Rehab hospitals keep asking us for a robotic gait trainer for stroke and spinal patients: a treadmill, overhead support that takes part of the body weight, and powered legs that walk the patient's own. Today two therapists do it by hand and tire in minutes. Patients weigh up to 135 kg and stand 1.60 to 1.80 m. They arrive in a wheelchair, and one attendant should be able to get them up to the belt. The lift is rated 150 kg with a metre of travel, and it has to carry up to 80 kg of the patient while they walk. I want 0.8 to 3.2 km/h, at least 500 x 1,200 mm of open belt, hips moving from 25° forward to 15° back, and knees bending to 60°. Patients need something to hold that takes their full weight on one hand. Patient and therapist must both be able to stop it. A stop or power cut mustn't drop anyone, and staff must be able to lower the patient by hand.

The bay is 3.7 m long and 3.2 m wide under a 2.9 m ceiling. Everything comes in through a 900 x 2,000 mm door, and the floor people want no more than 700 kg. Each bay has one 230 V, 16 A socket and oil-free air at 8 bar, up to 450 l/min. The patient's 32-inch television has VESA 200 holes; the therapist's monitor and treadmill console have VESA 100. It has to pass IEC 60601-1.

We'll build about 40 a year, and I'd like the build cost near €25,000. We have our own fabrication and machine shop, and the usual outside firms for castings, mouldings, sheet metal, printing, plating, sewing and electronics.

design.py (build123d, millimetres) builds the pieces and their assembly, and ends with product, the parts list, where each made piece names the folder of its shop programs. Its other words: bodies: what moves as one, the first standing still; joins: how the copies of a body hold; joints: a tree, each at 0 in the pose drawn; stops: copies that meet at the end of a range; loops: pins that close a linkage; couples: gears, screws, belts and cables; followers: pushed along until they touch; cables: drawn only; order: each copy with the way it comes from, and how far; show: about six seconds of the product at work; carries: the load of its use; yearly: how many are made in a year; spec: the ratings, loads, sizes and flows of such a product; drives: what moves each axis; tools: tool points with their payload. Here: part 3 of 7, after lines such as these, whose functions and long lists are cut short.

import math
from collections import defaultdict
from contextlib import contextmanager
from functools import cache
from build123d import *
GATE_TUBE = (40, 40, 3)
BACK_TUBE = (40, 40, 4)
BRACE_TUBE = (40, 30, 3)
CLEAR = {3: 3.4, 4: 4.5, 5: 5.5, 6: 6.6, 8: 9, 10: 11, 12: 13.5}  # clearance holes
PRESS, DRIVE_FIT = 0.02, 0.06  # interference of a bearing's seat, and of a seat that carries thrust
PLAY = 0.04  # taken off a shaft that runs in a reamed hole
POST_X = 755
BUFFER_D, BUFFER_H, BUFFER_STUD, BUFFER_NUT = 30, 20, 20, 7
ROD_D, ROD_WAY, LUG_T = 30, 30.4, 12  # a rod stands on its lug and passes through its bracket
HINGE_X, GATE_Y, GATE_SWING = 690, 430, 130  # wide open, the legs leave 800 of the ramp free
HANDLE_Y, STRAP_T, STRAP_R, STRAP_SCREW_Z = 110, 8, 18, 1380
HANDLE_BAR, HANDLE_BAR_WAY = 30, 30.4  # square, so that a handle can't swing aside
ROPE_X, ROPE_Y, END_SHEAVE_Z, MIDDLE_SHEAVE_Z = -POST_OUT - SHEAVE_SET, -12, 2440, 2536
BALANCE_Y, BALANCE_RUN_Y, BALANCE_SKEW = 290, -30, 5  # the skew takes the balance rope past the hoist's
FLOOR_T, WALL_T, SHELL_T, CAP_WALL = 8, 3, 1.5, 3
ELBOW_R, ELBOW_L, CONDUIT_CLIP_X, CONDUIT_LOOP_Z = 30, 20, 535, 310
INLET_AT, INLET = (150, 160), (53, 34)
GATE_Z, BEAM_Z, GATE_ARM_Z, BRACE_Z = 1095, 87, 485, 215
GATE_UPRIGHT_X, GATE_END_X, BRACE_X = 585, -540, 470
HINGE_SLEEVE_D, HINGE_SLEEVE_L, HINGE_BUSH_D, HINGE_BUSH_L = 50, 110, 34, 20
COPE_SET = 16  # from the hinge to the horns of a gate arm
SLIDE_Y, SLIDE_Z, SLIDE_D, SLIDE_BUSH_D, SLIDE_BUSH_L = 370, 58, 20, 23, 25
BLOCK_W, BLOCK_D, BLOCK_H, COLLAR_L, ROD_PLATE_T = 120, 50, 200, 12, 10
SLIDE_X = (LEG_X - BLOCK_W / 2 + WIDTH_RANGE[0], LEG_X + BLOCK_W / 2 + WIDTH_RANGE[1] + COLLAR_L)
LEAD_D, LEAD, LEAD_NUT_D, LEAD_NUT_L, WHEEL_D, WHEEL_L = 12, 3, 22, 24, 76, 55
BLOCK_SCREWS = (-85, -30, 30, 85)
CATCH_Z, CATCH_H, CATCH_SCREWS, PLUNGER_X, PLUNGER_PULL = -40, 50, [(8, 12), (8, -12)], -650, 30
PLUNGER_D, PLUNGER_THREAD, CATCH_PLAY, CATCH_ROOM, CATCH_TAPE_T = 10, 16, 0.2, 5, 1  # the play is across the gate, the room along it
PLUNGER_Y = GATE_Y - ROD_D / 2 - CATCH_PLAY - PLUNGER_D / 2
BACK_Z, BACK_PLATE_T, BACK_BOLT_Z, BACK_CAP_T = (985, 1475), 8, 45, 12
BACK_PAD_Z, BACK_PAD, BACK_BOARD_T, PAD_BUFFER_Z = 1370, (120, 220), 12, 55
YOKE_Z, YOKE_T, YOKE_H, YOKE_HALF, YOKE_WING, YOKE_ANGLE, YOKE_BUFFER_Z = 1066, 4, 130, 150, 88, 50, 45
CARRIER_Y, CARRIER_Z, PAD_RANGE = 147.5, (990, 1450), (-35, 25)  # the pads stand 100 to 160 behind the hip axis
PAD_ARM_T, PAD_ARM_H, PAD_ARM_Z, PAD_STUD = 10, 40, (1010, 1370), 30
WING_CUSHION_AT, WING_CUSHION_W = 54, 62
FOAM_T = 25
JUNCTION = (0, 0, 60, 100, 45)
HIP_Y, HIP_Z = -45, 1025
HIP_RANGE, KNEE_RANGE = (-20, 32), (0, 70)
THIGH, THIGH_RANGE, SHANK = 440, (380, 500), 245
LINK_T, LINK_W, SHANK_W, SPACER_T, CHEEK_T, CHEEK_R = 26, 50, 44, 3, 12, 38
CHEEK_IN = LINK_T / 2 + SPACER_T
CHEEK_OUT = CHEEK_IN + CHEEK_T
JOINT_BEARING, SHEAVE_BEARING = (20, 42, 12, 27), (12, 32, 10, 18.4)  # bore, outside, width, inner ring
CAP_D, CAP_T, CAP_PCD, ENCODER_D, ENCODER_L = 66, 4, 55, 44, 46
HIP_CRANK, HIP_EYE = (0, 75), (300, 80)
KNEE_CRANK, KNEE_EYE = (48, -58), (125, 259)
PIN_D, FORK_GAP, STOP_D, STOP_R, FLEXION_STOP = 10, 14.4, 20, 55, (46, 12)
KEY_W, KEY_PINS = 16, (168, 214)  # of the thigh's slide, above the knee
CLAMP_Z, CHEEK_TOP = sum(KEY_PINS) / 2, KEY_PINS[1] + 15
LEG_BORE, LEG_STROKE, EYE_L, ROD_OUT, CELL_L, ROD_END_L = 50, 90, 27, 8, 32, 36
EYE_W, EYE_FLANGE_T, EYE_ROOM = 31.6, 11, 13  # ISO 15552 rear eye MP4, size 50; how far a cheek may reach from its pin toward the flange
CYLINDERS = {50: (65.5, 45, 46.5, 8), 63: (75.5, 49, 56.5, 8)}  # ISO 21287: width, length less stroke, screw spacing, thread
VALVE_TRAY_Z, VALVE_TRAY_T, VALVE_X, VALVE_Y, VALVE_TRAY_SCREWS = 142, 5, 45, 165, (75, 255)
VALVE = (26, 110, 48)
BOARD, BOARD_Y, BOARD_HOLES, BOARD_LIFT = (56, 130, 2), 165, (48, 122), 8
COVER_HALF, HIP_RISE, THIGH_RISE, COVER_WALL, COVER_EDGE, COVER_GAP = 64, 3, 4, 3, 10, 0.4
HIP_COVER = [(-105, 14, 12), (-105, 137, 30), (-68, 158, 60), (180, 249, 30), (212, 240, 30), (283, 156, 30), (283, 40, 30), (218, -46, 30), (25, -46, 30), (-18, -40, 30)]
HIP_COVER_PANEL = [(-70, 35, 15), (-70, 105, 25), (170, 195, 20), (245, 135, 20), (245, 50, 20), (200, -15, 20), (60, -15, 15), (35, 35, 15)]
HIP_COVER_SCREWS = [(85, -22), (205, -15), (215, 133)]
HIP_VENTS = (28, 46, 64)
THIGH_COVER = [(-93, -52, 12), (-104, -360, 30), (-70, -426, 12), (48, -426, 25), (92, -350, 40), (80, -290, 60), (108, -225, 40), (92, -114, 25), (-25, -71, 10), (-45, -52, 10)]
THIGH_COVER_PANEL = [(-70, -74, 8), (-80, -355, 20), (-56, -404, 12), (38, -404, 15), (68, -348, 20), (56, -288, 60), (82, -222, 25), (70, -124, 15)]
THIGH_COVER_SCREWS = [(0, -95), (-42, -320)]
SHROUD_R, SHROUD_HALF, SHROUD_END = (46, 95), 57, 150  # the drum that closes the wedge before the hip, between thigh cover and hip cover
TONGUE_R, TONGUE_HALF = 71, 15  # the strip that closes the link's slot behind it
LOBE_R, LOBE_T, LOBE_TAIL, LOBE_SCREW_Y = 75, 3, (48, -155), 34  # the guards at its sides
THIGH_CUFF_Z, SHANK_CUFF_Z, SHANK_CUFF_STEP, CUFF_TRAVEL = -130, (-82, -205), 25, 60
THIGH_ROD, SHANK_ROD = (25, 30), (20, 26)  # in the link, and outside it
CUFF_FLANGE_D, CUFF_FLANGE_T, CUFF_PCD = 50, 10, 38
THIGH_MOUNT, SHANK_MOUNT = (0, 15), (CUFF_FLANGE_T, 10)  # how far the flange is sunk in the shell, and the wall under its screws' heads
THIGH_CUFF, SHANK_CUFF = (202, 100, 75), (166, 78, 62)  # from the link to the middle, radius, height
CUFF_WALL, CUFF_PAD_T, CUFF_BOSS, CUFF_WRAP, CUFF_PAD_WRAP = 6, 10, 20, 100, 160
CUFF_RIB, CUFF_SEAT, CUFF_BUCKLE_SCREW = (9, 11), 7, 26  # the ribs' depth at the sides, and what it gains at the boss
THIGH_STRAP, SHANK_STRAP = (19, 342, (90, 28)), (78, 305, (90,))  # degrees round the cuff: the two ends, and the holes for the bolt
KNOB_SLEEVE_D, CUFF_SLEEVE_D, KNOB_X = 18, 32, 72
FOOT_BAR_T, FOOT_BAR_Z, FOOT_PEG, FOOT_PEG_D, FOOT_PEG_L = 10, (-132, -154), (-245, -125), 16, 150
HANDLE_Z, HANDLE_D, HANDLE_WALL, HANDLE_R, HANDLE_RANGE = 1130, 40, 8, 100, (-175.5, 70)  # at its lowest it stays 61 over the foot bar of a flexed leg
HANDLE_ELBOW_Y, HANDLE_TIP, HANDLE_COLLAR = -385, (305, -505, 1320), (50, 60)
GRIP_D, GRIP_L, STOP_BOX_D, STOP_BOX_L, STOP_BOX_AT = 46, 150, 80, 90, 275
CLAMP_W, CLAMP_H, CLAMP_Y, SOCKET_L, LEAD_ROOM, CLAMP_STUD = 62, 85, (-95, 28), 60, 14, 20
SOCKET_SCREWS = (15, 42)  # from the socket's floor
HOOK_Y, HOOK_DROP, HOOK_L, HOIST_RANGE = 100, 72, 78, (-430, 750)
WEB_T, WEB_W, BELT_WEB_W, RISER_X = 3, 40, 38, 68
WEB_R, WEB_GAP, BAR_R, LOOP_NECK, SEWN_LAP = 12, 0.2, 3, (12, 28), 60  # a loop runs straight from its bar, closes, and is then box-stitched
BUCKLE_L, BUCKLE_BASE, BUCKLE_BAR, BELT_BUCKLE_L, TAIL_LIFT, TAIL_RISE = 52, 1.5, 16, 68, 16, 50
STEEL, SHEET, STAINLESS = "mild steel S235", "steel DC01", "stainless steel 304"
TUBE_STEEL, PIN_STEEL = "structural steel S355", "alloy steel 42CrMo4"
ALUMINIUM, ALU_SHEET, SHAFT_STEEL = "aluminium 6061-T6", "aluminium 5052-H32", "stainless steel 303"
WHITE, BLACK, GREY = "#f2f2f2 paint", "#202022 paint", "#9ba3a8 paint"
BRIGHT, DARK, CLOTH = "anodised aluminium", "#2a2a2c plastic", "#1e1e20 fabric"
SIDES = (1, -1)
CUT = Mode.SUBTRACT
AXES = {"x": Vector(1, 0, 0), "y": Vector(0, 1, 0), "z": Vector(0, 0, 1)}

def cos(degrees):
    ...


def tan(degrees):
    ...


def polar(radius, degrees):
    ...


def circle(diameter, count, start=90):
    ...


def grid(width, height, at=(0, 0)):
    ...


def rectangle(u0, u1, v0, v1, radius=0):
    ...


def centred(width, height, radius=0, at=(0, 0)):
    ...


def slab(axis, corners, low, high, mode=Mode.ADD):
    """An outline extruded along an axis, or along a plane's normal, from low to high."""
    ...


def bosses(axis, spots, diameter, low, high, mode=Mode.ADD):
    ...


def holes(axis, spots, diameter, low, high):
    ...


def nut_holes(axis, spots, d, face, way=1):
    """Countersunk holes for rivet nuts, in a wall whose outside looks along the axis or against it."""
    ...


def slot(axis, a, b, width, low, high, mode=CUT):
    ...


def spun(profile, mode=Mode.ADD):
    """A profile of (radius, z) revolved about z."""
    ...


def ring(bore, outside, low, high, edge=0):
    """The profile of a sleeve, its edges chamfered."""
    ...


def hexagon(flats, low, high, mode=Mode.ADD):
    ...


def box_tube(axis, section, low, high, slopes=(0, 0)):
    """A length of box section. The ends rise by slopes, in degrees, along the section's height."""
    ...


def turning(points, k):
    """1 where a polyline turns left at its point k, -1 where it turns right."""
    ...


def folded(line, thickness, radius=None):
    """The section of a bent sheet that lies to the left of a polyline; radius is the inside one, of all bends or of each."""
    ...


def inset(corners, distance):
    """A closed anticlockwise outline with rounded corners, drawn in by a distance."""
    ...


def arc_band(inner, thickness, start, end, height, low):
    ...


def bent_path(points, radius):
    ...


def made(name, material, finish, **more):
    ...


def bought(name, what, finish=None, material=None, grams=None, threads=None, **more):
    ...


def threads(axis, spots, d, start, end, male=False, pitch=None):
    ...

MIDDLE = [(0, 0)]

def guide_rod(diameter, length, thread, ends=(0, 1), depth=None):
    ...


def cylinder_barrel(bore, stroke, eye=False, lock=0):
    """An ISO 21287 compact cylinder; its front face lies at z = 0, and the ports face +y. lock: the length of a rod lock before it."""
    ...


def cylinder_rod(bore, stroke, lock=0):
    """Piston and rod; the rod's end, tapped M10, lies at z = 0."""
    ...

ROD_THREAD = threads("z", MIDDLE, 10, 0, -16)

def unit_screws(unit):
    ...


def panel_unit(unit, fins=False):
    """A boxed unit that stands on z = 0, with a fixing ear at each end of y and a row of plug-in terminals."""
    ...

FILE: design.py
@bought("Mains inlet", "IEC 60320 C20 inlet 16 A with two-pole breaker switch and filter, snap-in", "black plastic", "PA6", 140)
def make_mains_inlet():
    width, height = INLET
    with BuildPart() as inlet:
        slab("z", centred(width + 5, height + 5, 2), 0, 2.5)
        slab("z", centred(width, height, 2), -35, 0)
        for s in SIDES:
            slab("y", [(s * (width / 2 - 0.5), -SHELL_T), (s * (width / 2 + 0.8), -SHELL_T), (s * (width / 2 - 0.5), -9)], -5, 5)  # snap barbs
        slab("z", centred(30, 22, 3, (-9, 0)), -18, 2.5, CUT)
        slab("z", centred(12, 22, 1, (17, 0)), 2.5, 6)
    return inlet.part

# ---- Gate

GATE_HALF = GATE_TUBE[0] / 2
BRACE_RUN, BRACE_RISE = BRACE_X - GATE_HALF, GATE_ARM_Z - BRACE_Z
BRACE_ANGLE = math.degrees(math.atan2(BRACE_RISE, BRACE_RUN))
BRACE_L = math.hypot(BRACE_RUN, BRACE_RISE)
BACK_Y = BALANCE_Y + GATE_HALF


def gate_tube(axis, low, high):
    with BuildPart() as tube:
        box_tube(axis, GATE_TUBE, low, high)
    return tube.part


@made("Gate upright", STEEL, WHITE)
def make_gate_upright():
    return gate_tube("z", GATE_HALF - GATE_ARM_Z, GATE_ARM_Z - GATE_HALF)


@made("Gate arm", STEEL, WHITE)
def make_gate_arm():
    with BuildPart() as tube:
        box_tube("x", GATE_TUBE, BRACE_X - HINGE_X, -COPE_SET)
        holes("z", MIDDLE, HINGE_SLEEVE_D, -GATE_HALF, GATE_HALF)  # coped to the hinge sleeve, and welded all round
        nut_holes("y", [(CONDUIT_CLIP_X - HINGE_X, 0)], 5, -GATE_HALF, -1)
    return tube.part


@made("Gate beam", STEEL, WHITE)
def make_gate_beam():
    return gate_tube("x", GATE_END_X + GATE_HALF, GATE_UPRIGHT_X - GATE_HALF)


@made("Gate middle", STEEL, WHITE)
def make_gate_middle():
    with BuildPart() as tube:
        box_tube("z", GATE_TUBE, GATE_HALF - BEAM_Z, BEAM_Z - GATE_HALF)
        nut_holes("y", unit_screws(JUNCTION), 5, GATE_HALF)
    return tube.part


@made("Gate stub", STEEL, WHITE)
def make_gate_stub():
    return gate_tube("z", BEAM_Z + GATE_HALF, BRACE_Z + 25)


@made("Gate end", STEEL, WHITE)
def make_gate_end():
    with BuildPart() as tube:
        box_tube("z", GATE_TUBE, -BEAM_Z - GATE_HALF, BEAM_Z + GATE_HALF)
        spots = [(y, CATCH_Z + z) for y, z in CATCH_SCREWS]
        holes("x", spots, CLEAR[8], -GATE_HALF, 0)
        holes("x", spots, 14, 0, GATE_HALF)  # the heads pass through
    return tube.part


@made("Gate brace", STEEL, WHITE)
def make_gate_brace():
    with BuildPart() as tube:
        box_tube("x", BRACE_TUBE, 0, BRACE_L, (BRACE_ANGLE, BRACE_ANGLE))
    return tube.part


@made("Hinge sleeve", STEEL, WHITE)
def make_hinge_sleeve():
    with BuildPart() as sleeve:  # the two are welded in on one mandrel, which keeps them in line
        spun(ring(HINGE_BUSH_D, HINGE_SLEEVE_D, -HINGE_SLEEVE_L / 2, HINGE_SLEEVE_L / 2, 0.8))
    return sleeve.part


def plain_bush(bore, outside, length):
    with BuildPart() as bush:  # a wrapped bush is sold oversize for an H7 seat, and is drawn as it lies in it
        spun(ring(bore + 0.08, outside, 0, length, 0.3))
    return bush.part


@bought("Hinge bush", "wrapped plain bush 30 x 34 x 20, PTFE lined", "bronze", "phosphor bronze", 30)
def make_hinge_bush():
    return plain_bush(ROD_D, HINGE_BUSH_D, HINGE_BUSH_L)


@bought("Slide bush", "wrapped plain bush 20 x 23 x 25, PTFE lined", "bronze", "phosphor bronze", 19)
def make_slide_bush():
    return plain_bush(SLIDE_D, SLIDE_BUSH_D, SLIDE_BUSH_L)


def rod_plate(rod_hole):
    back, high = GATE_Y - GATE_HALF - SLIDE_Y, BEAM_Z + GATE_HALF - 4
    with BuildPart() as plate:
        slab("x", [(back, -high), (back, high), (-20, SLIDE_Z + 22, 15), (-20, -SLIDE_Z - 22, 15)], 0, ROD_PLATE_T)
        holes("x", [(0, s * SLIDE_Z) for s in SIDES], rod_hole, 0, ROD_PLATE_T)
        holes("x", MIDDLE, LEAD_D + 0.3, 0, ROD_PLATE_T)
    return plate.part


SLIDE_WAY = SLIDE_D + 0.1


@made("Rod plate", STEEL, WHITE)
def make_rod_plate():
    return rod_plate(CLEAR[8])


@made("Outer rod plate", STEEL, WHITE)
def make_outer_rod_plate():
    return rod_plate(SLIDE_WAY)  # the rods pass through it, so the welded plates may stand a little off


@made("Slide rod", STAINLESS, "stainless steel")
def make_slide_rod():
    return guide_rod(SLIDE_D, SLIDE_X[1] + ROD_PLATE_T + 2 - SLIDE_X[0], 8, (0,))


CHEEK_X = CHEEK_IN + CHEEK_T / 2


@made("Slide block", ALUMINIUM, "black anodised aluminium")
def make_slide_block():
    half = BLOCK_W / 2
    with BuildPart() as block:
        slab("y", centred(BLOCK_W, BLOCK_H, 6), -BLOCK_D / 2, BLOCK_D / 2)
        holes("x", [(0, s * SLIDE_Z) for s in SIDES], SLIDE_BUSH_D, -half, half)
        holes("x", MIDDLE, LEAD_D + 3, -half, half)
        holes("x", MIDDLE, LEAD_NUT_D, half - LEAD_NUT_L, half)
        holes("y", [(s * CHEEK_X, z) for s in SIDES for z in BLOCK_SCREWS], CLEAR[6], -BLOCK_D / 2, BLOCK_D / 2)
    return block.part


LEAD_SCREW = "trapezoidal lead screw Tr12x3 with bronze nut, self-locking"
WHEEL_X = SLIDE_X[1] + ROD_PLATE_T + 0.3


@bought("Width screw", LEAD_SCREW, "steel", "steel", 130)
def make_width_screw():
    with BuildPart() as screw:
        spun(ring(0, LEAD_D, SLIDE_X[0] + BLOCK_W - LEAD_NUT_L - 6, WHEEL_X + 35, 0.8))
    return screw.part


@bought("Width nut", LEAD_SCREW, "bronze", "phosphor bronze", 55)
def make_width_nut():
    return plain_bush(LEAD_D + 0.1, LEAD_NUT_D + DRIVE_FIT, LEAD_NUT_L)


@bought("Width collar", "set collar DIN 705 A12", "blackened steel", "steel", 23, threads("x", [(0, 6)], 6, 11, 6))
def make_width_collar():
    with BuildPart() as collar:
        spun(ring(LEAD_D + 0.05, 22, 0, COLLAR_L, 0.5))
        holes("x", [(0, COLLAR_L / 2)], 6, 0, 11)
    return collar.part


@bought("Handwheel", "spoked handwheel 76, steel hub, bore 12", "black plastic", "PA6", 110, threads("x", [(0, 12)], 6, 14, 6))
def make_handwheel():
    with BuildPart() as wheel:
        spun([(LEAD_D / 2, 0), (14, 0), (14, WHEEL_L), (0, WHEEL_L), (0, 38), (LEAD_D / 2, 38)])
        with Locations((0, 0, WHEEL_L - 4)):
            Torus(WHEEL_D / 2 - 6, 6)
        for tip in circle(WHEEL_D - 16, 3):
            slot("z", (0, 0), tip, 9, WHEEL_L - 7, WHEEL_L - 1, Mode.ADD)
        holes("x", [(0, 12)], 6, 0, 14)
    return wheel.part


CATCH_ROOT = GATE_END_X - GATE_HALF + HINGE_X
CATCH_SEAT = PLUNGER_X + HINGE_X
CATCH_BACK, CATCH_JAW = ROD_D / 2 + CATCH_PLAY + CATCH_TAPE_T, ROD_D / 2 + CATCH_ROOM


@made("Gate catch", ALUMINIUM, BRIGHT)
def make_gate_catch():
    back, jaw, pin = CATCH_BACK, CATCH_JAW, PLUNGER_Y - GATE_Y
    with BuildPart() as catch:  # the rod lies between its back and the plunger's pin, and may stand 5 off along the gate
        slab("z", [(-24, back, 3), (jaw, back, 7.5), (jaw, -34), (jaw + 6, -42), (CATCH_SEAT, -42, 3), (CATCH_SEAT, -3, 7.5), (CATCH_ROOT, -3), (CATCH_ROOT, 30, 3), (-24, 30, 6)], -CATCH_H / 2, CATCH_H / 2)
        holes("x", CATCH_SCREWS, 8, CATCH_ROOT - 24, CATCH_ROOT)
        holes("x", [(pin, 0)], PLUNGER_THREAD, 0, CATCH_SEAT)
        holes("y", MIDDLE, 8, 0, 30)
    return catch.part


@bought("Catch liner", "self-adhesive nylon wear tape 1 x 50, cut to length", "#e8dcb0 plastic", "PA6", 5)
def make_catch_liner():
    with BuildPart() as tape:  # the latch rod slides on it as the gate floats
        slab("z", rectangle(-20, 12, CATCH_BACK - CATCH_TAPE_T, CATCH_BACK), -CATCH_H / 2, CATCH_H / 2)
    return tape.part


@bought("Gate sensor", "inductive safety switch M8, 24 V, senses 4 mm", "stainless steel", "steel", 12, threads("z", MIDDLE, 8, 0, -13, True))
def make_gate_sensor():
    with BuildPart() as sensor:
        bosses("z", MIDDLE, 8, -13, 20)
        hexagon(13, 0, 4)
    return sensor.part


PLUNGER = "index plunger M16, pin 10 sleeved in bearing plastic, stroke 30, with spring and a safety contact that closes when the pin is home"
PLUNGER_L = PLUNGER_PULL + 10


@bought("Latch body", PLUNGER, "blackened steel", "steel", 55, threads("z", MIDDLE, PLUNGER_THREAD, 0, -20, True))
def make_latch_body():
    with BuildPart() as body:
        bosses("z", MIDDLE, PLUNGER_THREAD, -20, 0)
        hexagon(19, 0, 8)
        bosses("z", MIDDLE, 17, 8, PLUNGER_L)
        holes("z", MIDDLE, PLUNGER_D + 0.1, -20, PLUNGER_L)
        holes("z", MIDDLE, PLUNGER_D + 2.2, 2, 7 + PLUNGER_PULL)
    return body.part


@bought("Latch pin", PLUNGER, "black plastic", "steel", 55)
def make_latch_pin():
    tip = CATCH_JAW - CATCH_SEAT - PLUNGER_PULL  # pulled, it lies within the jaw; let go, it reaches 10 past the rod's middle
    r, top = PLUNGER_D / 2, PLUNGER_L
    with BuildPart() as pin:
        spun([(0, tip), (r - 1, tip), (r, tip + 1), (r, 3), (r + 1, 3), (r + 1, 7), (r, 7), (r, top), (8, top), (8, top + 8), (12, top + 12), (12, top + 18, 3), (0, top + 18)])
    return pin.part


@bought("Junction box", "junction box with air manifold 10 to 2 x 8 and 24 V and CAN plugs", "grey plastic", "aluminium", 350)
def make_junction_box():
    return panel_unit(JUNCTION)


@made("Back arm", STEEL, WHITE)
def make_back_arm():
    return gate_tube("y", BACK_Y + BACK_PLATE_T, GATE_Y - GATE_HALF)


@made("Back arm plate", STEEL, WHITE)
def make_back_arm_plate():
    with BuildPart() as plate:
        slab("y", centred(56, 2 * BACK_BOLT_Z + 30, 6), 0, BACK_PLATE_T)
        holes("y", [(0, s * BACK_BOLT_Z) for s in SIDES], 8, 0, BACK_PLATE_T)
    return plate.part


BACK_BOLTS = [(0, GATE_Z + s * BACK_BOLT_Z) for s in SIDES]
PAD_BUFFERS = [YOKE_Z + s * YOKE_BUFFER_Z for s in SIDES] + [BACK_PAD_Z + s * PAD_BUFFER_Z for s in SIDES]


@made("Back post", STEEL, BLACK)
def make_back_post():
    with BuildPart() as post:
        box_tube("z", BACK_TUBE, *BACK_Z)
        holes("y", BACK_BOLTS, CLEAR[8], 0, GATE_HALF)
        holes("y", BACK_BOLTS, 14, -GATE_HALF, 0)  # the heads pass through
        nut_holes("x", [(0, z) for z in PAD_ARM_Z], 8, GATE_HALF)
    return post.part


@made("Pad carrier", STEEL, BLACK)
def make_pad_carrier():
    with BuildPart() as post:
        box_tube("z", BACK_TUBE, *CARRIER_Z)
        nut_holes("y", [(0, z) for z in PAD_BUFFERS], 8, -GATE_HALF, -1)
    return post.part


@made("Pad arm", STEEL, BLACK)
def make_pad_arm():
    near, far = BALANCE_Y - PAD_RANGE[1], BALANCE_Y - PAD_RANGE[0]
    with BuildPart() as arm:  # its slot sets the pads to the patient's depth
        slab("x", rectangle(CARRIER_Y - GATE_HALF + 6, far + 20, -PAD_ARM_H / 2, PAD_ARM_H / 2, 6), 0, PAD_ARM_T)
        slot("x", (near, 0), (far, 0), 8.3, 0, PAD_ARM_T)
    return arm.part


@made("Back post cap", STEEL, BLACK)
def make_back_post_cap():
    with BuildPart() as cap:
        slab("z", centred(46, 46, 6), 0, BACK_CAP_T)
        holes("z", MIDDLE, 10, 0, BACK_CAP_T)
    return cap.part


@made("Back board", "plywood", BLACK)
def make_back_board():
    with BuildPart() as board:
        slab("y", centred(*BACK_PAD, 15), -BACK_BOARD_T, 0)
        holes("y", [(0, s * PAD_BUFFER_Z) for s in SIDES], CLEAR[8], -BACK_BOARD_T, 0)
    return board.part


def cushion(width, height, reliefs, thickness=FOAM_T):
    with BuildPart() as foam:
        slab("y", centred(width, height, 15), -thickness, 0)
        holes("y", reliefs, 26, -thickness, 0)
    return foam.part


@made("Back cushion", "foam", CLOTH)
def make_back_cushion():
    return cushion(*BACK_PAD, [(0, s * PAD_BUFFER_Z) for s in SIDES])  # vinyl-faced foam


@made("Pelvic cushion", "foam", CLOTH)
def make_pelvic_cushion():
    return cushion(WING_CUSHION_W, YOKE_H, MIDDLE)  # vinyl-faced foam


@made("Sacral cushion", "foam", CLOTH)
def make_sacral_cushion():
    return cushion(2 * YOKE_HALF - 44, YOKE_H, [(0, s * YOKE_BUFFER_Z) for s in SIDES], CUFF_PAD_T)  # vinyl-faced foam


def wing(side):
    """On the outside of one of the yoke's wings, at its bend: side x runs along it, and y points out."""
    return Pos(side * YOKE_HALF, 0, 0) * Rot(0, 0, -side * YOKE_ANGLE)


def wing_hole(side, low, high):
    holes(Plane(wing(side) * Pos(side * WING_CUSHION_AT, 0, 0) * Rot(-90, 0, 0)), MIDDLE, CLEAR[6], low, high)


@made("Pelvic yoke", ALU_SHEET, BLACK)
def make_pelvic_yoke():
    out, forward = polar(YOKE_WING, YOKE_ANGLE)
    with BuildPart() as yoke:
        slab("z", folded([(YOKE_HALF + out, -forward), (YOKE_HALF, 0), (-YOKE_HALF, 0), (-YOKE_HALF - out, -forward)], YOKE_T, 5), -YOKE_H / 2, YOKE_H / 2)
        holes("y", [(0, s * YOKE_BUFFER_Z) for s in SIDES], CLEAR[8], -YOKE_T, 0)
        for s in SIDES:
            wing_hole(s, -YOKE_T, 0)
    return yoke.part


YOKE_Y = CARRIER_Y - GATE_HALF - BUFFER_H
HARNESS_FRONT = ROPE_Y - HOOK_Y - WEB_T / 2
PELVIC_BELT_Y = HARNESS_FRONT - 35  # let out, so that the empty harness slides through it


def pelvic_belt(side, end, radii):
    """From a wing of the yoke round the front of the harness."""
    along = [tuple((wing(side) * Pos(side * run, 0, 0)).position)[:2] for run in (WING_CUSHION_AT - 20, YOKE_WING + 10)]
    line = [*along, (side * 140, PELVIC_BELT_Y - YOKE_Y), *[(x, y + PELVIC_BELT_Y - YOKE_Y) for x, y in end]]
    with BuildPart() as belt:  # holds the pelvis to the yoke, so that the hips stay on the robot's axes
        slab("z", folded(line[::side], WEB_T, radii[::side]), -BELT_WEB_W / 2, BELT_WEB_W / 2)
        wing_hole(side, 0, WEB_T)
    return belt.part


BUCKLE_TAIL = [(0, 0), (-TAIL_LIFT / tan(TAIL_RISE), -TAIL_LIFT)]  # the free end comes out of the buckle's window


@made("Pelvic belt", "fabric", CLOTH)
def make_pelvic_belt():
    tail = [*BUCKLE_TAIL, (-151, -TAIL_LIFT), (-181, 58)]  # it lies on the other strap, and lets the belt out by 200
    return pelvic_belt(1, tail, (WEB_R, 40, WEB_R, WEB_R, 55))


@made("Pelvic buckle strap", "fabric", CLOTH)
def make_pelvic_buckle_strap():
    return pelvic_belt(-1, [(2 - BUCKLE_BAR, 0)], (WEB_R, 40))  # its turn round the buckle's bar is drawn as one layer


# ---- Legs. Hip and knee share their shaft, bearings, caps, encoder, stop, pins and cylinder

HIP_BACK = SLIDE_Y - BLOCK_D / 2 - HIP_Y
HIP_STOP = polar(STOP_R, -90 - HIP_RANGE[0] + 0.5 + math.degrees(math.asin((LINK_W + STOP_D) / 2 / STOP_R)))
KNEE_STOP = polar(STOP_R, -90 - 0.5 - math.degrees(math.asin((SHANK_W + STOP_D) / 2 / STOP_R)))
CAP_SCREWS, KEY_HOLES = circle(CAP_PCD, 3), [(0, z) for z in KEY_PINS]
SEAT_D = JOINT_BEARING[1] - PRESS / 2


def joint_seat():
    holes("x", MIDDLE, SEAT_D, 0, CHEEK_T)  # for a 6004 bearing
    holes("x", CAP_SCREWS, 4, 0, CHEEK_T)


@made("Hip cheek", ALUMINIUM, BRIGHT)
def make_hip_cheek():
    top, window, finger = GATE_Z - HIP_Z + BLOCK_H / 2, HIP_EYE[0] - EYE_ROOM, VALVE_TRAY_Z - 18
    with BuildPart() as cheek:
        slab("x", [(-CHEEK_R, -CHEEK_R, CHEEK_R), (HIP_BACK, -CHEEK_R), (HIP_BACK, top), (HIP_BACK - 60, top, 20), (HIP_EYE[0], VALVE_TRAY_Z, 20), (60, VALVE_TRAY_Z, 5), (60, finger, 5), (window, finger, 6), (window, 22, 6), (50, 22, 30), (22, CHEEK_R, 30), (-CHEEK_R, CHEEK_R, CHEEK_R)], 0, CHEEK_T)
        joint_seat()
        holes("x", [HIP_EYE, HIP_STOP, FLEXION_STOP], PIN_D, 0, CHEEK_T)
        holes("x", HIP_COVER_SCREWS, 5, 0, CHEEK_T)
        holes("y", [(CHEEK_T / 2, GATE_Z - HIP_Z + z) for z in BLOCK_SCREWS], 6, HIP_BACK - 23, HIP_BACK)
        holes("z", [(CHEEK_T / 2, y) for y in VALVE_TRAY_SCREWS], 4, finger, VALVE_TRAY_Z)
        slot("x", *[(BOARD_Y + s * (BOARD_HOLES[1] / 2 + 6), VALVE_TRAY_Z + 8) for s in SIDES], 20, 0, CHEEK_T)  # clears the studs of the board's pillars
    return cheek.part


def knee_cheek(clamp_hole):
    (y, z), half = KNEE_EYE, LINK_W / 2
    with BuildPart() as cheek:
        slab("x", [(half, 0), (half, 188, 20), (y - 52, z, 10), (y + 12, z - EYE_ROOM - 2, 12), (y + 18, z + 13, 12), (y - 66, z + 30, 20), (20, CHEEK_TOP, 10), (-half, CHEEK_TOP, 12), (-half, 0)], 0, CHEEK_T)
        bosses("x", MIDDLE, 2 * CHEEK_R, 0, CHEEK_T)
        slot("x", (0, 0), KNEE_STOP, 26, 0, CHEEK_T, Mode.ADD)
        joint_seat()
        holes("x", [KNEE_EYE, KNEE_STOP, *KEY_HOLES], PIN_D, 0, CHEEK_T)
        holes("x", [(0, CLAMP_Z)], clamp_hole, 0, CHEEK_T)
    return cheek.part


@made("Outer knee cheek", ALUMINIUM, "black anodised aluminium")
def make_outer_knee_cheek():
    return knee_cheek(CLEAR[8])


@made("Inner knee cheek", ALUMINIUM, "black anodised aluminium")
def make_inner_knee_cheek():
    return knee_cheek(8)


@made("Slide liner", "brass C260", "brass")
def make_slide_liner():
    with BuildPart() as liner:
        slab("x", rectangle(-LINK_W / 2, LINK_W / 2, KEY_PINS[0] - 15, CHEEK_TOP, 12), 0, SPACER_T)
        holes("x", KEY_HOLES, PIN_D + 0.3, 0, SPACER_T)
        holes("x", [(0, CLAMP_Z)], CLEAR[8], 0, SPACER_T)
    return liner.part

@made("Slide key", SHAFT_STEEL, "stainless steel")
def make_slide_key():
    half = LINK_T / 2 - 0.2
    with BuildPart() as key:  # fills the thigh's slot, and gives the knee's torque to both cheeks by two pins; the knob's stud passes clear
        slot("x", *KEY_HOLES, KEY_W - PLAY, -half, half, Mode.ADD)
        holes("x", KEY_HOLES, PIN_D, -half, half)
        holes("x", [(0, CLAMP_Z)], CLEAR[8], -half, half)
    return key.part


THIGH_END = THIGH_RANGE[0] - 31
THIGH_SLOT = (KEY_PINS[1] - THIGH_RANGE[0], KEY_PINS[0] - THIGH_RANGE[1])
THIGH_FORK, SHANK_FORK = HIP_CRANK[1] - 26, KNEE_CRANK[0] - 21  # floors of the forks
SHANK_CUFF_HOLES = [(0, z + k * way * SHANK_CUFF_STEP) for z, way in zip(SHANK_CUFF_Z, (-1, 1)) for k in (0, 1)]  # two heights for each cuff


@made("Thigh link", ALUMINIUM, BRIGHT)
def make_thigh_link():
    half, tip, (lug_y, lug_z), t = LINK_W / 2, HIP_CRANK[1] + 15, THIGH_COVER_SCREWS[1], LINK_T / 2
    with BuildPart() as link:
        slab("x", [(-half, -THIGH_END, 4), (10, -THIGH_END, 6), (half, 16 - THIGH_END, 6), (half, 15, 60), (13, tip, 12), (-13, tip, 12), (-half, 15, 60), (-half, lug_z + 22, 12), (lug_y - 10, lug_z + 8, 8), (lug_y - 10, lug_z - 8, 8), (-half, lug_z - 19, 8)], -t, t)
        slot("y", (0, THIGH_FORK + FORK_GAP / 2), (0, tip + 20), FORK_GAP, -half, half)
        slot("x", (0, THIGH_SLOT[0]), (0, THIGH_SLOT[1]), KEY_W, -t, t)
        holes("x", MIDDLE, JOINT_BEARING[0], -t, t)
        holes("x", [HIP_CRANK], PIN_D, -t, t)
        holes("x", [(0, THIGH_CUFF_Z)], THIGH_ROD[0], -t, t)
        holes("x", THIGH_COVER_SCREWS, 5, -t, t)
    return link.part


@made("Shank link", ALUMINIUM, "black anodised aluminium")
def make_shank_link():
    half, (y, z), t = SHANK_W / 2, KNEE_CRANK, LINK_T / 2
    with BuildPart() as link:
        slab("x", [(-half, -SHANK, 10), (half, -SHANK, 10), (half, z - 40, 15), (y + 15, z - 12, 12), (y + 15, z + 12, 12), (25, 0, 20), (25, 25, 17), (-half, 25, 20)], -t, t)
        slab("z", rectangle(-FORK_GAP / 2, FORK_GAP / 2, SHANK_FORK, y + 30), -SHANK, 25, CUT)
        holes("x", MIDDLE, JOINT_BEARING[0], -t, t)
        holes("x", [KNEE_CRANK], PIN_D, -t, t)
        holes("x", SHANK_CUFF_HOLES, SHANK_ROD[0], -t, t)
        holes("y", SHANK_CUFF_HOLES, 8, -half, 0)
        holes("x", [(0, z) for z in FOOT_BAR_Z], 6, -t, t)
    return link.part


SHAFT_THREAD, SHAFT_PITCH, SHAFT_END = (CHEEK_OUT + 2, CHEEK_OUT + 11), 1, CHEEK_OUT + 15


@made("Joint shaft", SHAFT_STEEL, "stainless steel")
def make_joint_shaft():
    journal, (start, end) = (JOINT_BEARING[0] + PRESS / 2) / 2, SHAFT_THREAD
    with BuildPart() as shaft:  # journals k6; thread M20 x 1 for a GUK 20 lock nut
        spun([(0, -CHEEK_OUT - 4), (12.5, -CHEEK_OUT - 4), (13, -CHEEK_OUT - 3.5), (13, -CHEEK_OUT), (journal, -CHEEK_OUT), (journal, start - 3.15), (9.2, start - 3.15), (9.2, start), (10, start), (10, end - 0.8), (9.2, end), (4, end), (4, SHAFT_END), (0, SHAFT_END)])
    return shaft.part


@made("Joint spacer", SHAFT_STEEL, "stainless steel")
def make_joint_spacer():
    with BuildPart() as spacer:
        spun(ring(JOINT_BEARING[0] + 0.2, 26, 0, SPACER_T))
    return spacer.part


LOCK_NUT_H = 9.6


@bought("Lock nut", "bearing lock nut GUK 20, M20 x 1, with nylon insert", "steel", "steel", 25, threads("z", MIDDLE, 20, 0, LOCK_NUT_H, pitch=1))
def make_lock_nut():
    with BuildPart() as nut:
        spun([(10, 0), (13, 0), (16, 1.7), (16, LOCK_NUT_H), (10, LOCK_NUT_H)])
        with BuildSketch() as notches:
            with PolarLocations(16, 4):
                Rectangle(4, 4)
        extrude(notches.sketch, LOCK_NUT_H, mode=CUT)
    return nut.part


@made("Bearing cap", ALUMINIUM, "black anodised aluminium")
def make_bearing_cap():
    with BuildPart() as cap:
        spun(ring(36, CAP_D, 0, CAP_T, 0.4))
        holes("z", CAP_SCREWS, CLEAR[4], 0, CAP_T)
    return cap.part


ENCODER = "absolute magnetic encoder 14 bit, 5 V, on-axis, in a flanged housing, with its magnet"


@bought("Encoder", ENCODER, "black plastic", "aluminium", 110)
def make_encoder():
    floor = SHAFT_END - CHEEK_OUT + 4.5
    with BuildPart() as encoder:
        spun([(18, 0), (CAP_D / 2, 0), (CAP_D / 2, CAP_T), (ENCODER_D / 2, CAP_T), (ENCODER_D / 2, ENCODER_L, 5), (0, ENCODER_L), (0, floor), (18, floor)])
        holes("z", CAP_SCREWS, CLEAR[4], 0, CAP_T)
    return encoder.part


@bought("Encoder magnet", "MAGNET 6x3")
def make_encoder_magnet():
    with BuildPart() as magnet:
        bosses("z", MIDDLE, 6, 0, 3)
    return magnet.part


def bearing_ring(size, inner):
    bore, outside, width, between = size
    with BuildPart() as race:
        spun(ring(bore, between, 0, width) if inner else ring(between + 0.2, outside, 0, width, 0.3))
    return race.part


@bought("Bearing 6004 inner", "BEARING 6004")
def make_bearing_6004_inner():
    return bearing_ring(JOINT_BEARING, True)


@bought("Bearing 6004 outer", "BEARING 6004")
def make_bearing_6004_outer():
    return bearing_ring(JOINT_BEARING, False)


@bought("Bearing 6201 inner", "BEARING 6201")
def make_bearing_6201_inner():
    return bearing_ring(SHEAVE_BEARING, True)


@bought("Bearing 6201 outer", "BEARING 6201")
def make_bearing_6201_outer():
    return bearing_ring(SHEAVE_BEARING, False)


def clip_pin(grip):
    """A headed pin with a groove for a DIN 6799 clip of size 8."""
    r, groove = (PIN_D - PLAY) / 2, grip + 0.2
    with BuildPart() as pin:
        spun([(0, 2.5), (6.5, 2.5), (7, 2), (7, 0), (r, 0), (r, -groove), (4, -groove), (4, -groove - 1.3), (r, -groove - 1.3), (r, -groove - 3.3), (r - 0.5, -groove - 3.8), (0, -groove - 3.8)])
    return pin.part


@made("Crank pin", PIN_STEEL, "blackened steel")
def make_crank_pin():
    return clip_pin(LINK_T)


@made("Cheek pin", PIN_STEEL, "blackened steel")
def make_cheek_pin():
    return clip_pin(2 * CHEEK_OUT)


@bought("Pin clip", "DIN6799 8")
def make_pin_clip():
    with BuildPart() as clip:
        spun(ring(8, 16, 0, 1))
        slab("z", [(-3.4, 0), (3.4, 0), (3.4, 9), (-3.4, 9)], 0, 1, CUT)
    return clip.part


@bought("Stop bush", "polyurethane bush 10 x 20 x 31, 90 Shore A", "#d8b030 rubber", "rubber", 8)
def make_stop_bush():
    with BuildPart() as bush:
        spun(ring(PIN_D, STOP_D, 0.5 - CHEEK_IN, CHEEK_IN - 0.5, 0.5))
    return bush.part


LEG_CYLINDER = "compact air cylinder 50 x 90 with rear eye and end buffers, ISO 21287, low friction, pushes 1178 N and pulls 1057 N at 6 bar"


@bought("Leg cylinder barrel", LEG_CYLINDER, BRIGHT, "aluminium", 1050)
def make_leg_cylinder_barrel():
    return cylinder_barrel(LEG_BORE, LEG_STROKE, True)


@bought("Leg cylinder rod", LEG_CYLINDER, "chrome", "steel", 300, ROD_THREAD)
def make_leg_cylinder_rod():
    return cylinder_rod(LEG_BORE, LEG_STROKE)


@bought("Rod end", "rod end M10, right-hand, bore 10, 14 kN", "zinc steel", "steel", 55, threads("z", MIDDLE, 10, -19, -48, True))
def make_rod_end():
    with BuildPart() as end:
        bosses("x", MIDDLE, 28, -5.25, 5.25)
        bosses("x", MIDDLE, 14, -7, 7)
        bosses("z", MIDDLE, 10, -48, -10)
        holes("x", MIDDLE, PIN_D, -7, 7)
    return end.part


VALVE_SCREWS = [(0, s * 35) for s in SIDES]


@made("Valve tray", ALU_SHEET, BRIGHT)
def make_valve_tray():
    with BuildPart() as tray:
        slab("z", rectangle(-59, 59, 62, 263, 6), 0, VALVE_TRAY_T)
        holes("z", [(s * CHEEK_X, y) for s in SIDES for y in VALVE_TRAY_SCREWS], CLEAR[4], 0, VALVE_TRAY_T)
        holes("z", [(s * VALVE_X, VALVE_Y + y) for s in SIDES for _, y in VALVE_SCREWS], CLEAR[4], 0, VALVE_TRAY_T)
        holes("z", grid(*BOARD_HOLES, (0, BOARD_Y)), 3, 0, VALVE_TRAY_T)
        for y in (84, 244):  # ways for the tubes and leads
            for s in SIDES:
                slot("z", (s * 42, y - 5), (s * 42, y + 5), 20, 0, VALVE_TRAY_T)
    return tray.part


@bought("Leg valve", "proportional valve 5/3, G1/8, 24 V 2 W, 700 l/min, vents both chambers when unpowered, with two chamber pressure sensors and silencers", BRIGHT, "aluminium", 330, threads("z", VALVE_SCREWS, 4, 0, 10))
def make_leg_valve():
    width, length, height = VALVE
    with BuildPart() as valve:
        slab("x", [(-length / 2, 0), (length / 2, 0), (length / 2, height, 3), (0, height, 3), (0, height - 12), (-length / 2, height - 12, 3)], -width / 2, width / 2)
        holes("z", VALVE_SCREWS, 4, 0, 10)
    return valve.part


@bought("Board pillar", "hexagon standoff M3 x 8 + 6, male and female", "brass", "brass", 2, threads("z", MIDDLE, 3, 0, -6, True) + threads("z", MIDDLE, 3, BOARD_LIFT, 2))
def make_board_pillar():
    with BuildPart() as pillar:
        hexagon(5.5, 0, BOARD_LIFT)
        bosses("z", MIDDLE, 3, -6, 0)
        holes("z", MIDDLE, 3, 2, BOARD_LIFT)
    return pillar.part


@made("Leg board", "FR4", "green plastic")
def make_leg_board():
    with BuildPart() as board:
        slab("z", centred(*BOARD[:2]), 0, BOARD[2])
        holes("z", grid(*BOARD_HOLES), 3.2, 0, BOARD[2])
    return board.part


def cover_half(side, profile, panel, rise, screws, seat):
    """Half a leg cover on one side of x, with a raised panel and bosses that reach in to seat."""
    outer = COVER_HALF + rise
    profile, panel = (p if turning(p, 0) > 0 else p[::-1] for p in (profile, panel))
    with BuildPart() as skin:
        slab("x", profile, side * COVER_GAP / 2, side * COVER_HALF)
        fillet(skin.edges().group_by(Axis.X)[-(side > 0)], COVER_EDGE)
        slab("x", panel, side * COVER_HALF, side * outer)
        chamfer(skin.edges().group_by(Axis.X)[-(side > 0)], rise - 1)
    with BuildPart() as room:
        slab("x", inset(profile, COVER_WALL), 0, side * (COVER_HALF - COVER_WALL))
        fillet(room.edges().group_by(Axis.X)[-(side > 0)], COVER_EDGE - COVER_WALL)
        slab("x", inset(panel, COVER_WALL + 1), side * (COVER_HALF - COVER_WALL), side * (outer - COVER_WALL))
    with BuildPart() as cover:
        add(skin.part)
        add(room.part, mode=CUT)
        bosses("x", screws, 15, side * seat, side * (COVER_HALF - 1))
        bosses("x", screws, 15, side * (COVER_HALF - 1), side * (outer - 1))
        holes("x", screws, 10.5, side * (seat + 5), side * outer)
        holes("x", screws, CLEAR[5], 0, side * outer)
    return cover.part


def hip_cover(side, outer):
    with BuildPart() as cover:
        add(cover_half(side, HIP_COVER, HIP_COVER_PANEL, HIP_RISE, HIP_COVER_SCREWS, CHEEK_OUT))
        slab("x", rectangle(-62, 59, -60, 0), 0, side * (CHEEK_IN + 1), CUT)  # the thigh swings here
        slab("x", rectangle(-SHROUD_R[1] - 3, 20, -60, 22), 0, side * (SHROUD_HALF + 1.5), CUT)  # the thigh cover's drum turns in here
        slab("x", rectangle(215, 295, -CHEEK_R - 10, VALVE_TRAY_Z + 3), 0, side * (CHEEK_OUT + 1), CUT)
        slab("x", centred(30, CYLINDERS[LEG_BORE][0] + 12, 0, (HIP_EYE[0] - 20, HIP_EYE[1])), 0, side * (CYLINDERS[LEG_BORE][0] / 2 + 2), CUT)  # for the cylinder's eye
        holes("z", [(side * 44, 160)], 24, -60, -30)  # hose way
        for z in HIP_VENTS:
            slot("x", (90, z), (160, z), 5, side * 50, side * 80)
        if outer:
            holes("x", MIDDLE, ENCODER_D + 1.5, 0, side * 80)
    return cover.part


def shroud(side):
    """A sector of a drum about the hip axis, on top of a thigh cover: the gap to the hip cover stays the same at every angle."""
    (hub, rim), ((back, low), (step, foot)) = SHROUD_R, [(y, z - 2) for y, z, _ in THIGH_COVER[-2:]]
    with BuildPart() as drum:
        bosses("x", MIDDLE, 2 * rim, side * COVER_GAP / 2, side * SHROUD_HALF)
        holes("x", MIDDLE, 2 * (rim - COVER_WALL), 0, side * (SHROUD_HALF - COVER_WALL))
        holes("x", MIDDLE, 2 * hub, 0, side * SHROUD_HALF)
        slab("x", [(step, foot), (back, low), polar(back / cos(SHROUD_END), SHROUD_END), polar(2 * rim, SHROUD_END), (-2 * rim, foot)], 0, side * SHROUD_HALF, Mode.INTERSECT)
    return drum.part


LINK_WAY = LINK_W / 2 + 2
LOBE_X, LOBE_SCREWS = COVER_HALF + THIGH_RISE, [(s * LOBE_SCREW_Y, THIGH_CUFF_Z) for s in SIDES]


def tongue(side):
    """A strip on a stem behind the link, curved about the hip axis: it runs up between the cheeks, and hides the stop."""
    foot, width = -93, (side * COVER_GAP / 2, side * TONGUE_HALF)
    with BuildPart() as strip:
        bosses("x", MIDDLE, 2 * TONGUE_R, *width)
        slab("x", rectangle(LINK_WAY, LINK_WAY + COVER_WALL + 1, foot, 0), *width)
        holes("x", MIDDLE, 2 * (TONGUE_R - COVER_WALL), *width)
        slab("x", rectangle(LINK_WAY, 2 * TONGUE_R, foot, 0), *width, Mode.INTERSECT)
    return strip.part


def thigh_cover(side, outer):
    eye = KNEE_EYE[1] + 35 - THIGH_RANGE[0]
    with BuildPart() as cover:  # behind the hip its top stays 27 under the hip cover, with the leg stretched right back
        add(cover_half(side, THIGH_COVER, THIGH_COVER_PANEL, THIGH_RISE, THIGH_COVER_SCREWS, LINK_T / 2))
        add(shroud(side))
        slab("x", [(-LINK_WAY, -77), (LINK_WAY, -96), (LINK_WAY, -40), (-LINK_WAY, -40)], 0, side * (LINK_T / 2 + 1), CUT)
        add(tongue(side))
        bosses("x", LOBE_SCREWS, 10, side * (LOBE_X - 14), side * (LOBE_X - 1))
        holes("x", LOBE_SCREWS, 3.3, side * (LOBE_X - 12), side * LOBE_X)
        slab("x", [(-66, -440), (140, -440), (140, eye), (45, eye), (45, -385), (-66, -385)], 0, side * 37, CUT)  # cylinder, cheeks and shank come out here
        holes("x", [(0, THIGH_CUFF_Z)], (CUFF_SLEEVE_D if outer else THIGH_ROD[1]) + 2, 0, side * 80)
        if outer:
            slot("x", (0, CLAMP_Z - THIGH_RANGE[0]), (0, CLAMP_Z - THIGH_RANGE[1]), KNOB_SLEEVE_D + 3, 0, side * 80)
            slot("x", (0, -THIGH_RANGE[0]), (0, -THIGH_RANGE[1]), ENCODER_D + 4, 0, side * 80)
    return cover.part


PRINTED_WHITE = "#f2f2f2 plastic"


@made("Hip guard", "ABS", PRINTED_WHITE)
def make_hip_guard():
    half, low = LOBE_TAIL
    with BuildPart() as guard_plate:  # turns with the thigh, 1 off the hip cover, and keeps fingers out of the joint's side
        bosses("x", MIDDLE, 2 * LOBE_R, 0, LOBE_T)
        slab("x", rectangle(-half, half, low, 0, 20), 0, LOBE_T)
        holes("x", MIDDLE, ENCODER_D + 2, 0, LOBE_T)
        holes("x", [(0, THIGH_CUFF_Z)], CUFF_SLEEVE_D + 2, 0, LOBE_T)
        holes("x", LOBE_SCREWS, CLEAR[4], 0, LOBE_T)
    return guard_plate.part


@made("Left outer hip cover", "PA12", PRINTED_WHITE)
def make_left_outer_hip_cover():
    return hip_cover(1, True)


@made("Left inner hip cover", "PA12", PRINTED_WHITE)
def make_left_inner_hip_cover():
    return hip_cover(-1, False)


@made("Left outer thigh cover", "PA12", PRINTED_WHITE)
def make_left_outer_thigh_cover():
    return thigh_cover(1, True)


@made("Left inner thigh cover", "PA12", PRINTED_WHITE)
def make_left_inner_thigh_cover():
    return thigh_cover(-1, False)


@made("Right outer hip cover", "PA12", PRINTED_WHITE)
def make_right_outer_hip_cover():
    return hip_cover(-1, True)


@made("Right inner hip cover", "PA12", PRINTED_WHITE)
def make_right_inner_hip_cover():
    return hip_cover(1, False)


@made("Right outer thigh cover", "PA12", PRINTED_WHITE)
def make_right_outer_thigh_cover():
    return thigh_cover(-1, True)


@made("Right inner thigh cover", "PA12", PRINTED_WHITE)
def make_right_inner_thigh_cover():
    return thigh_cover(1, False)


CUFF_SCREWS = circle(CUFF_PCD, 4, 45)


def cuff_rod(cuff, mount, sizes, shank):
    """Its shoulder lies on the link at z = 0; shank: how far it goes into the link, or through it."""
    length = cuff[0] - cuff[1] - CUFF_BOSS + mount[0] - LINK_T / 2
    r, body, rim, neck = (sizes[0] - PLAY) / 2, sizes[1] / 2, CUFF_FLANGE_D / 2, length - CUFF_FLANGE_T
    with BuildPart() as rod:
        spun([(0, 4.5 - shank), (4.5, -shank), (r - 1, -shank), (r, 1 - shank), (r, 0), (body, 0), (body, neck), (rim - 0.5, neck), (rim, neck + 0.5), (rim, length - 0.5), (rim - 0.5, length), (0, length)])
        holes("z", MIDDLE, 8, -shank, 26 - shank)
        holes("z", CUFF_SCREWS, 5, neck, length)
    return rod.part


@made("Thigh cuff rod", SHAFT_STEEL, "stainless steel")
def make_thigh_cuff_rod():
    return cuff_rod(THIGH_CUFF, THIGH_MOUNT, THIGH_ROD, LINK_T - 1)  # its spigot takes the hip's 128 N m at 84 MPa; the knob only keeps it in


@made("Shank cuff rod", SHAFT_STEEL, "stainless steel")
def make_shank_cuff_rod():
    return cuff_rod(SHANK_CUFF, SHANK_MOUNT, SHANK_ROD, LINK_T + CUFF_TRAVEL)  # slides through the link, to set the width of the step


CUFF_BOLT_SEAT = 2.5  # wall under the head of the strap's bolt
CUFF_BUCKLE_JAW = (10, BELT_WEB_W + 3.4)  # the part of the buckle that the strap runs through, sunk between the ribs


def cuff_shell(cuff, mount):
    """The strap lies between two ribs. It is bolted on at the rear, and its buckle is screwed across the ribs at the front."""
    _, radius, height = cuff
    (depth, gain), lane, seat = CUFF_RIB, BELT_WEB_W / 2 + 0.5, radius + CUFF_SEAT
    with BuildPart() as shell:
        bosses("z", [(gain, 0)], 2 * (radius + depth), -height / 2, height / 2)
        holes("z", MIDDLE, 4 * radius, -lane, lane)
        bosses("z", MIDDLE, 2 * radius, -lane, lane)
        holes("z", MIDDLE, 2 * (radius - CUFF_WALL), -height / 2, height / 2)
        slab("z", [(0, 0), polar(2 * radius, -CUFF_WRAP), (2 * radius, -2 * radius), (2 * radius, 2 * radius), polar(2 * radius, CUFF_WRAP)], -height / 2, height / 2, Mode.INTERSECT)
        slab("x", centred(CUFF_FLANGE_D + 6, height), radius - 3, radius + CUFF_BOSS)
        slab("y", centred(radius, height), -2 * radius, -seat, CUT)
        slab("y", centred(*(size + 0.8 for size in CUFF_BUCKLE_JAW)), -seat, BUCKLE_BASE + 0.4 - radius, CUT)
        holes("y", [(0, s * CUFF_BUCKLE_SCREW) for s in SIDES], 3.3, -seat, 0)
        holes("y", MIDDLE, CLEAR[6], 0, radius)
        holes("y", MIDDLE, 11.5, 0, radius - CUFF_BOLT_SEAT)
        holes("x", CUFF_SCREWS, CLEAR[5], 0, radius + CUFF_BOSS)
        holes("x", CUFF_SCREWS, 10, 0, radius + CUFF_BOSS - sum(mount))
        if mount[0]:  # a sunk flange passes the thigh cover when the shortest leg bends its knee
            holes("x", MIDDLE, CUFF_FLANGE_D + 0.6, radius + CUFF_BOSS - mount[0], radius + CUFF_BOSS)
    return shell.part


def pad_band(cuff):
    _, radius, height = cuff
    return radius - CUFF_WALL - CUFF_PAD_T, CUFF_PAD_T, -CUFF_PAD_WRAP, CUFF_PAD_WRAP, height, -height / 2


def strap_band(cuff, strap):
    return cuff[1], WEB_T, *strap[:2], BELT_WEB_W, -BELT_WEB_W / 2


def soft_band(sizes):
    with BuildPart() as band:
        arc_band(*sizes)
    return band.part


def cuff_strap(cuff, strap):
    with BuildPart() as band:  # its free end is drawn through the buckle, and pulls right out to open the cuff
        arc_band(*strap_band(cuff, strap))
        for angle in strap[2]:
            holes(Plane((0, 0, 0), z_dir=polar(1, angle)), MIDDLE, CLEAR[6], 0, cuff[1] + WEB_T)
    return band.part


@made("Thigh cuff", "PA12", DARK)
def make_thigh_cuff():
    return cuff_shell(THIGH_CUFF, THIGH_MOUNT)


@made("Shank cuff", "PA12", DARK)
def make_shank_cuff():
    return cuff_shell(SHANK_CUFF, SHANK_MOUNT)


@made("Thigh cuff pad", "foam", CLOTH)
def make_thigh_cuff_pad():
    return soft_band(pad_band(THIGH_CUFF))


@made("Shank cuff pad", "foam", CLOTH)
def make_shank_cuff_pad():
    return soft_band(pad_band(SHANK_CUFF))


@made("Thigh cuff strap", "fabric", CLOTH)
def make_thigh_cuff_strap():
    return cuff_strap(THIGH_CUFF, THIGH_STRAP)  # closes round 530 to 630 by its tail, and round 740 on its second hole


@made("Shank cuff strap", "fabric", CLOTH)
def make_shank_cuff_strap():
    return cuff_strap(SHANK_CUFF, SHANK_STRAP)


@bought("Cuff buckle", "cam buckle 38 with mounting ears, clip on webbing", "black anodised aluminium", "aluminium", 35)
def make_cuff_buckle():
    half = BELT_WEB_W / 2
    with BuildPart() as buckle:  # drawn with its cam shut as one
        slab("z", centred(30, 2 * CUFF_BUCKLE_SCREW + 10, 5), 0, 3)
        slab("y", [(-15, 3), (22, 3), (22, 5, 1), (-6, 10, 6), (-15, 8, 3)], -half, half)
        slab("z", centred(*CUFF_BUCKLE_JAW), -CUFF_SEAT - BUCKLE_BASE, 0)
        slab("z", centred(CUFF_BUCKLE_JAW[0], 2 * half + 0.4), 0.1 - CUFF_SEAT, WEB_T - CUFF_SEAT - 0.1, CUT)
        holes("z", [(0, s * CUFF_BUCKLE_SCREW) for s in SIDES], CLEAR[4], 0, 3)
    return buckle.part


@bought("Buckle", "cam buckle 38 with locking bar, clip on webbing, 2.5 kN", "stainless steel", "aluminium", 35)
def make_buckle():
    """Its base lies at z = 0; one strap is locked round the bar at -x, and the other is drawn under the cam at +x."""
    end, half, top = BUCKLE_L / 2, BELT_WEB_W / 2 + 0.2, BUCKLE_BASE + WEB_T
    with BuildPart() as buckle:  # drawn with its cam shut as one
        slab("y", [(-end, 0), (end, 0), (end, top + 4, 2), (12, top + 8, 5), (-end, top + 3, 2)], -half - 2.8, half + 2.8)
        slab("x", rectangle(-half, half, BUCKLE_BASE + 0.1, top - 0.1), -end, end, CUT)
        slab("z", rectangle(-BUCKLE_BAR, 8, -half, half), 0, top + 8, CUT)
    return buckle.part


def knob_sleeve(diameter, length):
    with BuildPart() as sleeve:
        spun(ring(8.5, diameter, 0, length, 0.4))
    return sleeve.part


@made("Cuff sleeve", ALUMINIUM, "black anodised aluminium")
def make_cuff_sleeve():
    return knob_sleeve(CUFF_SLEEVE_D, KNOB_X - LINK_T / 2)


@made("Clamp sleeve", ALUMINIUM, "black anodised aluminium")
def make_clamp_sleeve():
    return knob_sleeve(KNOB_SLEEVE_D, KNOB_X - CHEEK_OUT)


def star_knob(diameter, stud):
    with BuildPart() as knob:
        spun([(0, -stud), (3.4, -stud), (4, 0.6 - stud), (4, 0), (9, 0), (9, 10), (diameter / 2, 12, 2), (diameter / 2, 24, 4), (0, 24)])
        holes("z", circle(1.16 * diameter, 7), 0.3 * diameter, 0, 24)
    return knob.part


@bought("Long knob", "star knob 50, M8x100 stud, DIN 6336", "black plastic", "PA6", 70, threads("z", MIDDLE, 8, -70, -100, True))
def make_long_knob():
    return star_knob(50, 100)


@bought("Cuff knob", "star knob 50, M8x80 stud, DIN 6336", "black plastic", "PA6", 62, threads("z", MIDDLE, 8, -50, -80, True))
def make_cuff_knob():
    return star_knob(50, 80)


@bought("Pad knob", "star knob 50, M8x30 stud, DIN 6336", "black plastic", "PA6", 42, threads("z", MIDDLE, 8, 0, -PAD_STUD, True))
def make_pad_knob():
    return star_knob(50, PAD_STUD)


@bought("Short knob", "star knob 40, M8x40 stud, DIN 6336", "black plastic", "PA6", 35, threads("z", MIDDLE, 8, 0, -40, True))
def make_short_knob():
    return star_knob(40, 40)


@bought("Clamp knob", "star knob 40, M8x20 stud, DIN 6336", "black plastic", "PA6", 28, threads("z", MIDDLE, 8, 0, -CLAMP_STUD, True))
def make_clamp_knob():
    return star_knob(40, CLAMP_STUD)


@made("Foot bar", ALUMINIUM, BRIGHT)
def make_foot_bar():
    (y, z), top, low = FOOT_PEG, FOOT_BAR_Z[0] + 11, FOOT_BAR_Z[1] - 11
    with BuildPart() as bar:
        slab("x", [(14, low, 5), (14, top, 5), (-24, top, 5), (-40, low + 20, 5), (-110, low + 20, 5), (-110, z + 12, 8), (y - 12, z + 12, 11), (y - 12, z - 12, 11), (-130, z - 12, 5), (-130, low, 8)], 0, FOOT_BAR_T)
        holes("x", [(0, z) for z in FOOT_BAR_Z], CLEAR[6], 0, FOOT_BAR_T)
        holes("x", [FOOT_PEG], CLEAR[8], 0, FOOT_BAR_T)
    return bar.part


@made("Foot peg", ALUMINIUM, BRIGHT)
def make_foot_peg():
    r, end = FOOT_PEG_D / 2, FOOT_PEG_L
    with BuildPart() as peg:  # the sprung lifter that the patient wears on the shoe hooks in its groove
        spun([(0, 0), (r, 0), (r, end - 12), (r - 3, end - 12), (r - 3, end - 6), (r, end - 6), (r, end - 1), (r - 1, end), (0, end)])
        holes("z", MIDDLE, 8, 0, 20)
    return peg.part


@bought("Ball knob", "ball knob 25, M8x25 stud", "black plastic", "bakelite", 22, threads("z", MIDDLE, 8, 0, -25, True))
def make_ball_knob():
    with BuildPart() as knob:
        spun([(0, -25), (4, -25), (4, 0), (12.5, 0, 5), (12.5, 22, 11), (0, 22)])
    return knob.part


# ---- Handles


SOCKET_FLOOR = CLAMP_Y[0] + SOCKET_L
CLAMP_SCREWS = [(SOCKET_FLOOR - y, 0) for y in SOCKET_SCREWS]  # 1350 N on a grip: 150 MPa in the tube, 115 in its holes
LEAD_HOLE = [(SOCKET_FLOOR + LEAD_ROOM / 2, 0)]


@made("Handle clamp", ALUMINIUM, "#aab0d0 anodised aluminium")
def make_handle_clamp():
    half, high = CLAMP_W / 2, CLAMP_H / 2
    with BuildPart() as clamp:
        slab("z", rectangle(-half, half, *CLAMP_Y, 4), -high, high)
        slab("z", centred(HANDLE_BAR_WAY, HANDLE_BAR_WAY), -high, high, CUT)
        holes("y", MIDDLE, HANDLE_D + 0.25, CLAMP_Y[0], SOCKET_FLOOR)
        holes("y", MIDDLE, HANDLE_D - 2 * HANDLE_WALL, SOCKET_FLOOR, SOCKET_FLOOR + LEAD_ROOM)  # a stop button's lead leaves by the tube's end
        holes("x", CLAMP_SCREWS, 10.2, 0, half)
        holes("x", CLAMP_SCREWS + LEAD_HOLE, 10, -half, 0)
        holes("x", MIDDLE, 8, -half, 0)
    return clamp.part


def handle_path(side):
    """From the floor of the clamp's socket, which is the origin."""
    y = HANDLE_Y + SOCKET_FLOOR
    return [(0, 0, 0), (0, HANDLE_ELBOW_Y - y, 0), (side * (HANDLE_TIP[0] - POST_X), HANDLE_TIP[1] - y, HANDLE_TIP[2] - HANDLE_Z)]


def handle_end(side):
    """The frame at the free end of a handle: x runs back along the tube, z is up."""
    _, elbow, tip = (Vector(*p) for p in handle_path(side))
    back = (elbow - tip).normalized()
    return Plane(tip, x_dir=back, z_dir=back.cross(AXES["z"]).cross(back)).location


def handle(side):
    with BuildPart() as tube:
        with BuildSketch(Plane.XZ):
            Circle(HANDLE_D / 2)
            Circle(HANDLE_D / 2 - HANDLE_WALL, mode=CUT)
        sweep(path=bent_path(handle_path(side), HANDLE_R))
        holes("x", [(-y, 0) for y in SOCKET_SCREWS], 10.2, -HANDLE_D, HANDLE_D)
        holes(Plane(handle_end(side)), [(STOP_BOX_AT, 0)], 9, 0, HANDLE_D)  # the stop button's lead runs inside
    return tube.part


@made("Left handle", TUBE_STEEL, WHITE)
def make_left_handle():
    return handle(1)


@made("Right handle", TUBE_STEEL, WHITE)
def make_right_handle():
    return handle(-1)


@made("Handle collar", ALUMINIUM, WHITE)
def make_handle_collar():
    with BuildPart() as collar:
        spun(ring(HANDLE_D + 0.4, HANDLE_COLLAR[0], 0, HANDLE_COLLAR[1], 1))
    return collar.part


@bought("Grip", "foam rubber grip sleeve 40 x 46 x 150", "black rubber", "rubber", 42)
def make_grip():
    with BuildPart() as grip:
        spun(ring(HANDLE_D, GRIP_D, 0, GRIP_L, 1))
    return grip.part


@made("Handle cap", ALUMINIUM, WHITE)
def make_handle_cap():
    plug, rim = HANDLE_D / 2 - HANDLE_WALL - 0.15, GRIP_D / 2 + 1
    with BuildPart() as cap:
        spun([(0, -18), (plug - 1, -18), (plug, -16), (plug, 0), (rim, 0), (rim, 26, 8), (0, 26)])
    return cap.part


STOP_SEAT = 52
STOP_BOX_SCREWS = [(s * 28, -s * 27) for s in SIDES]
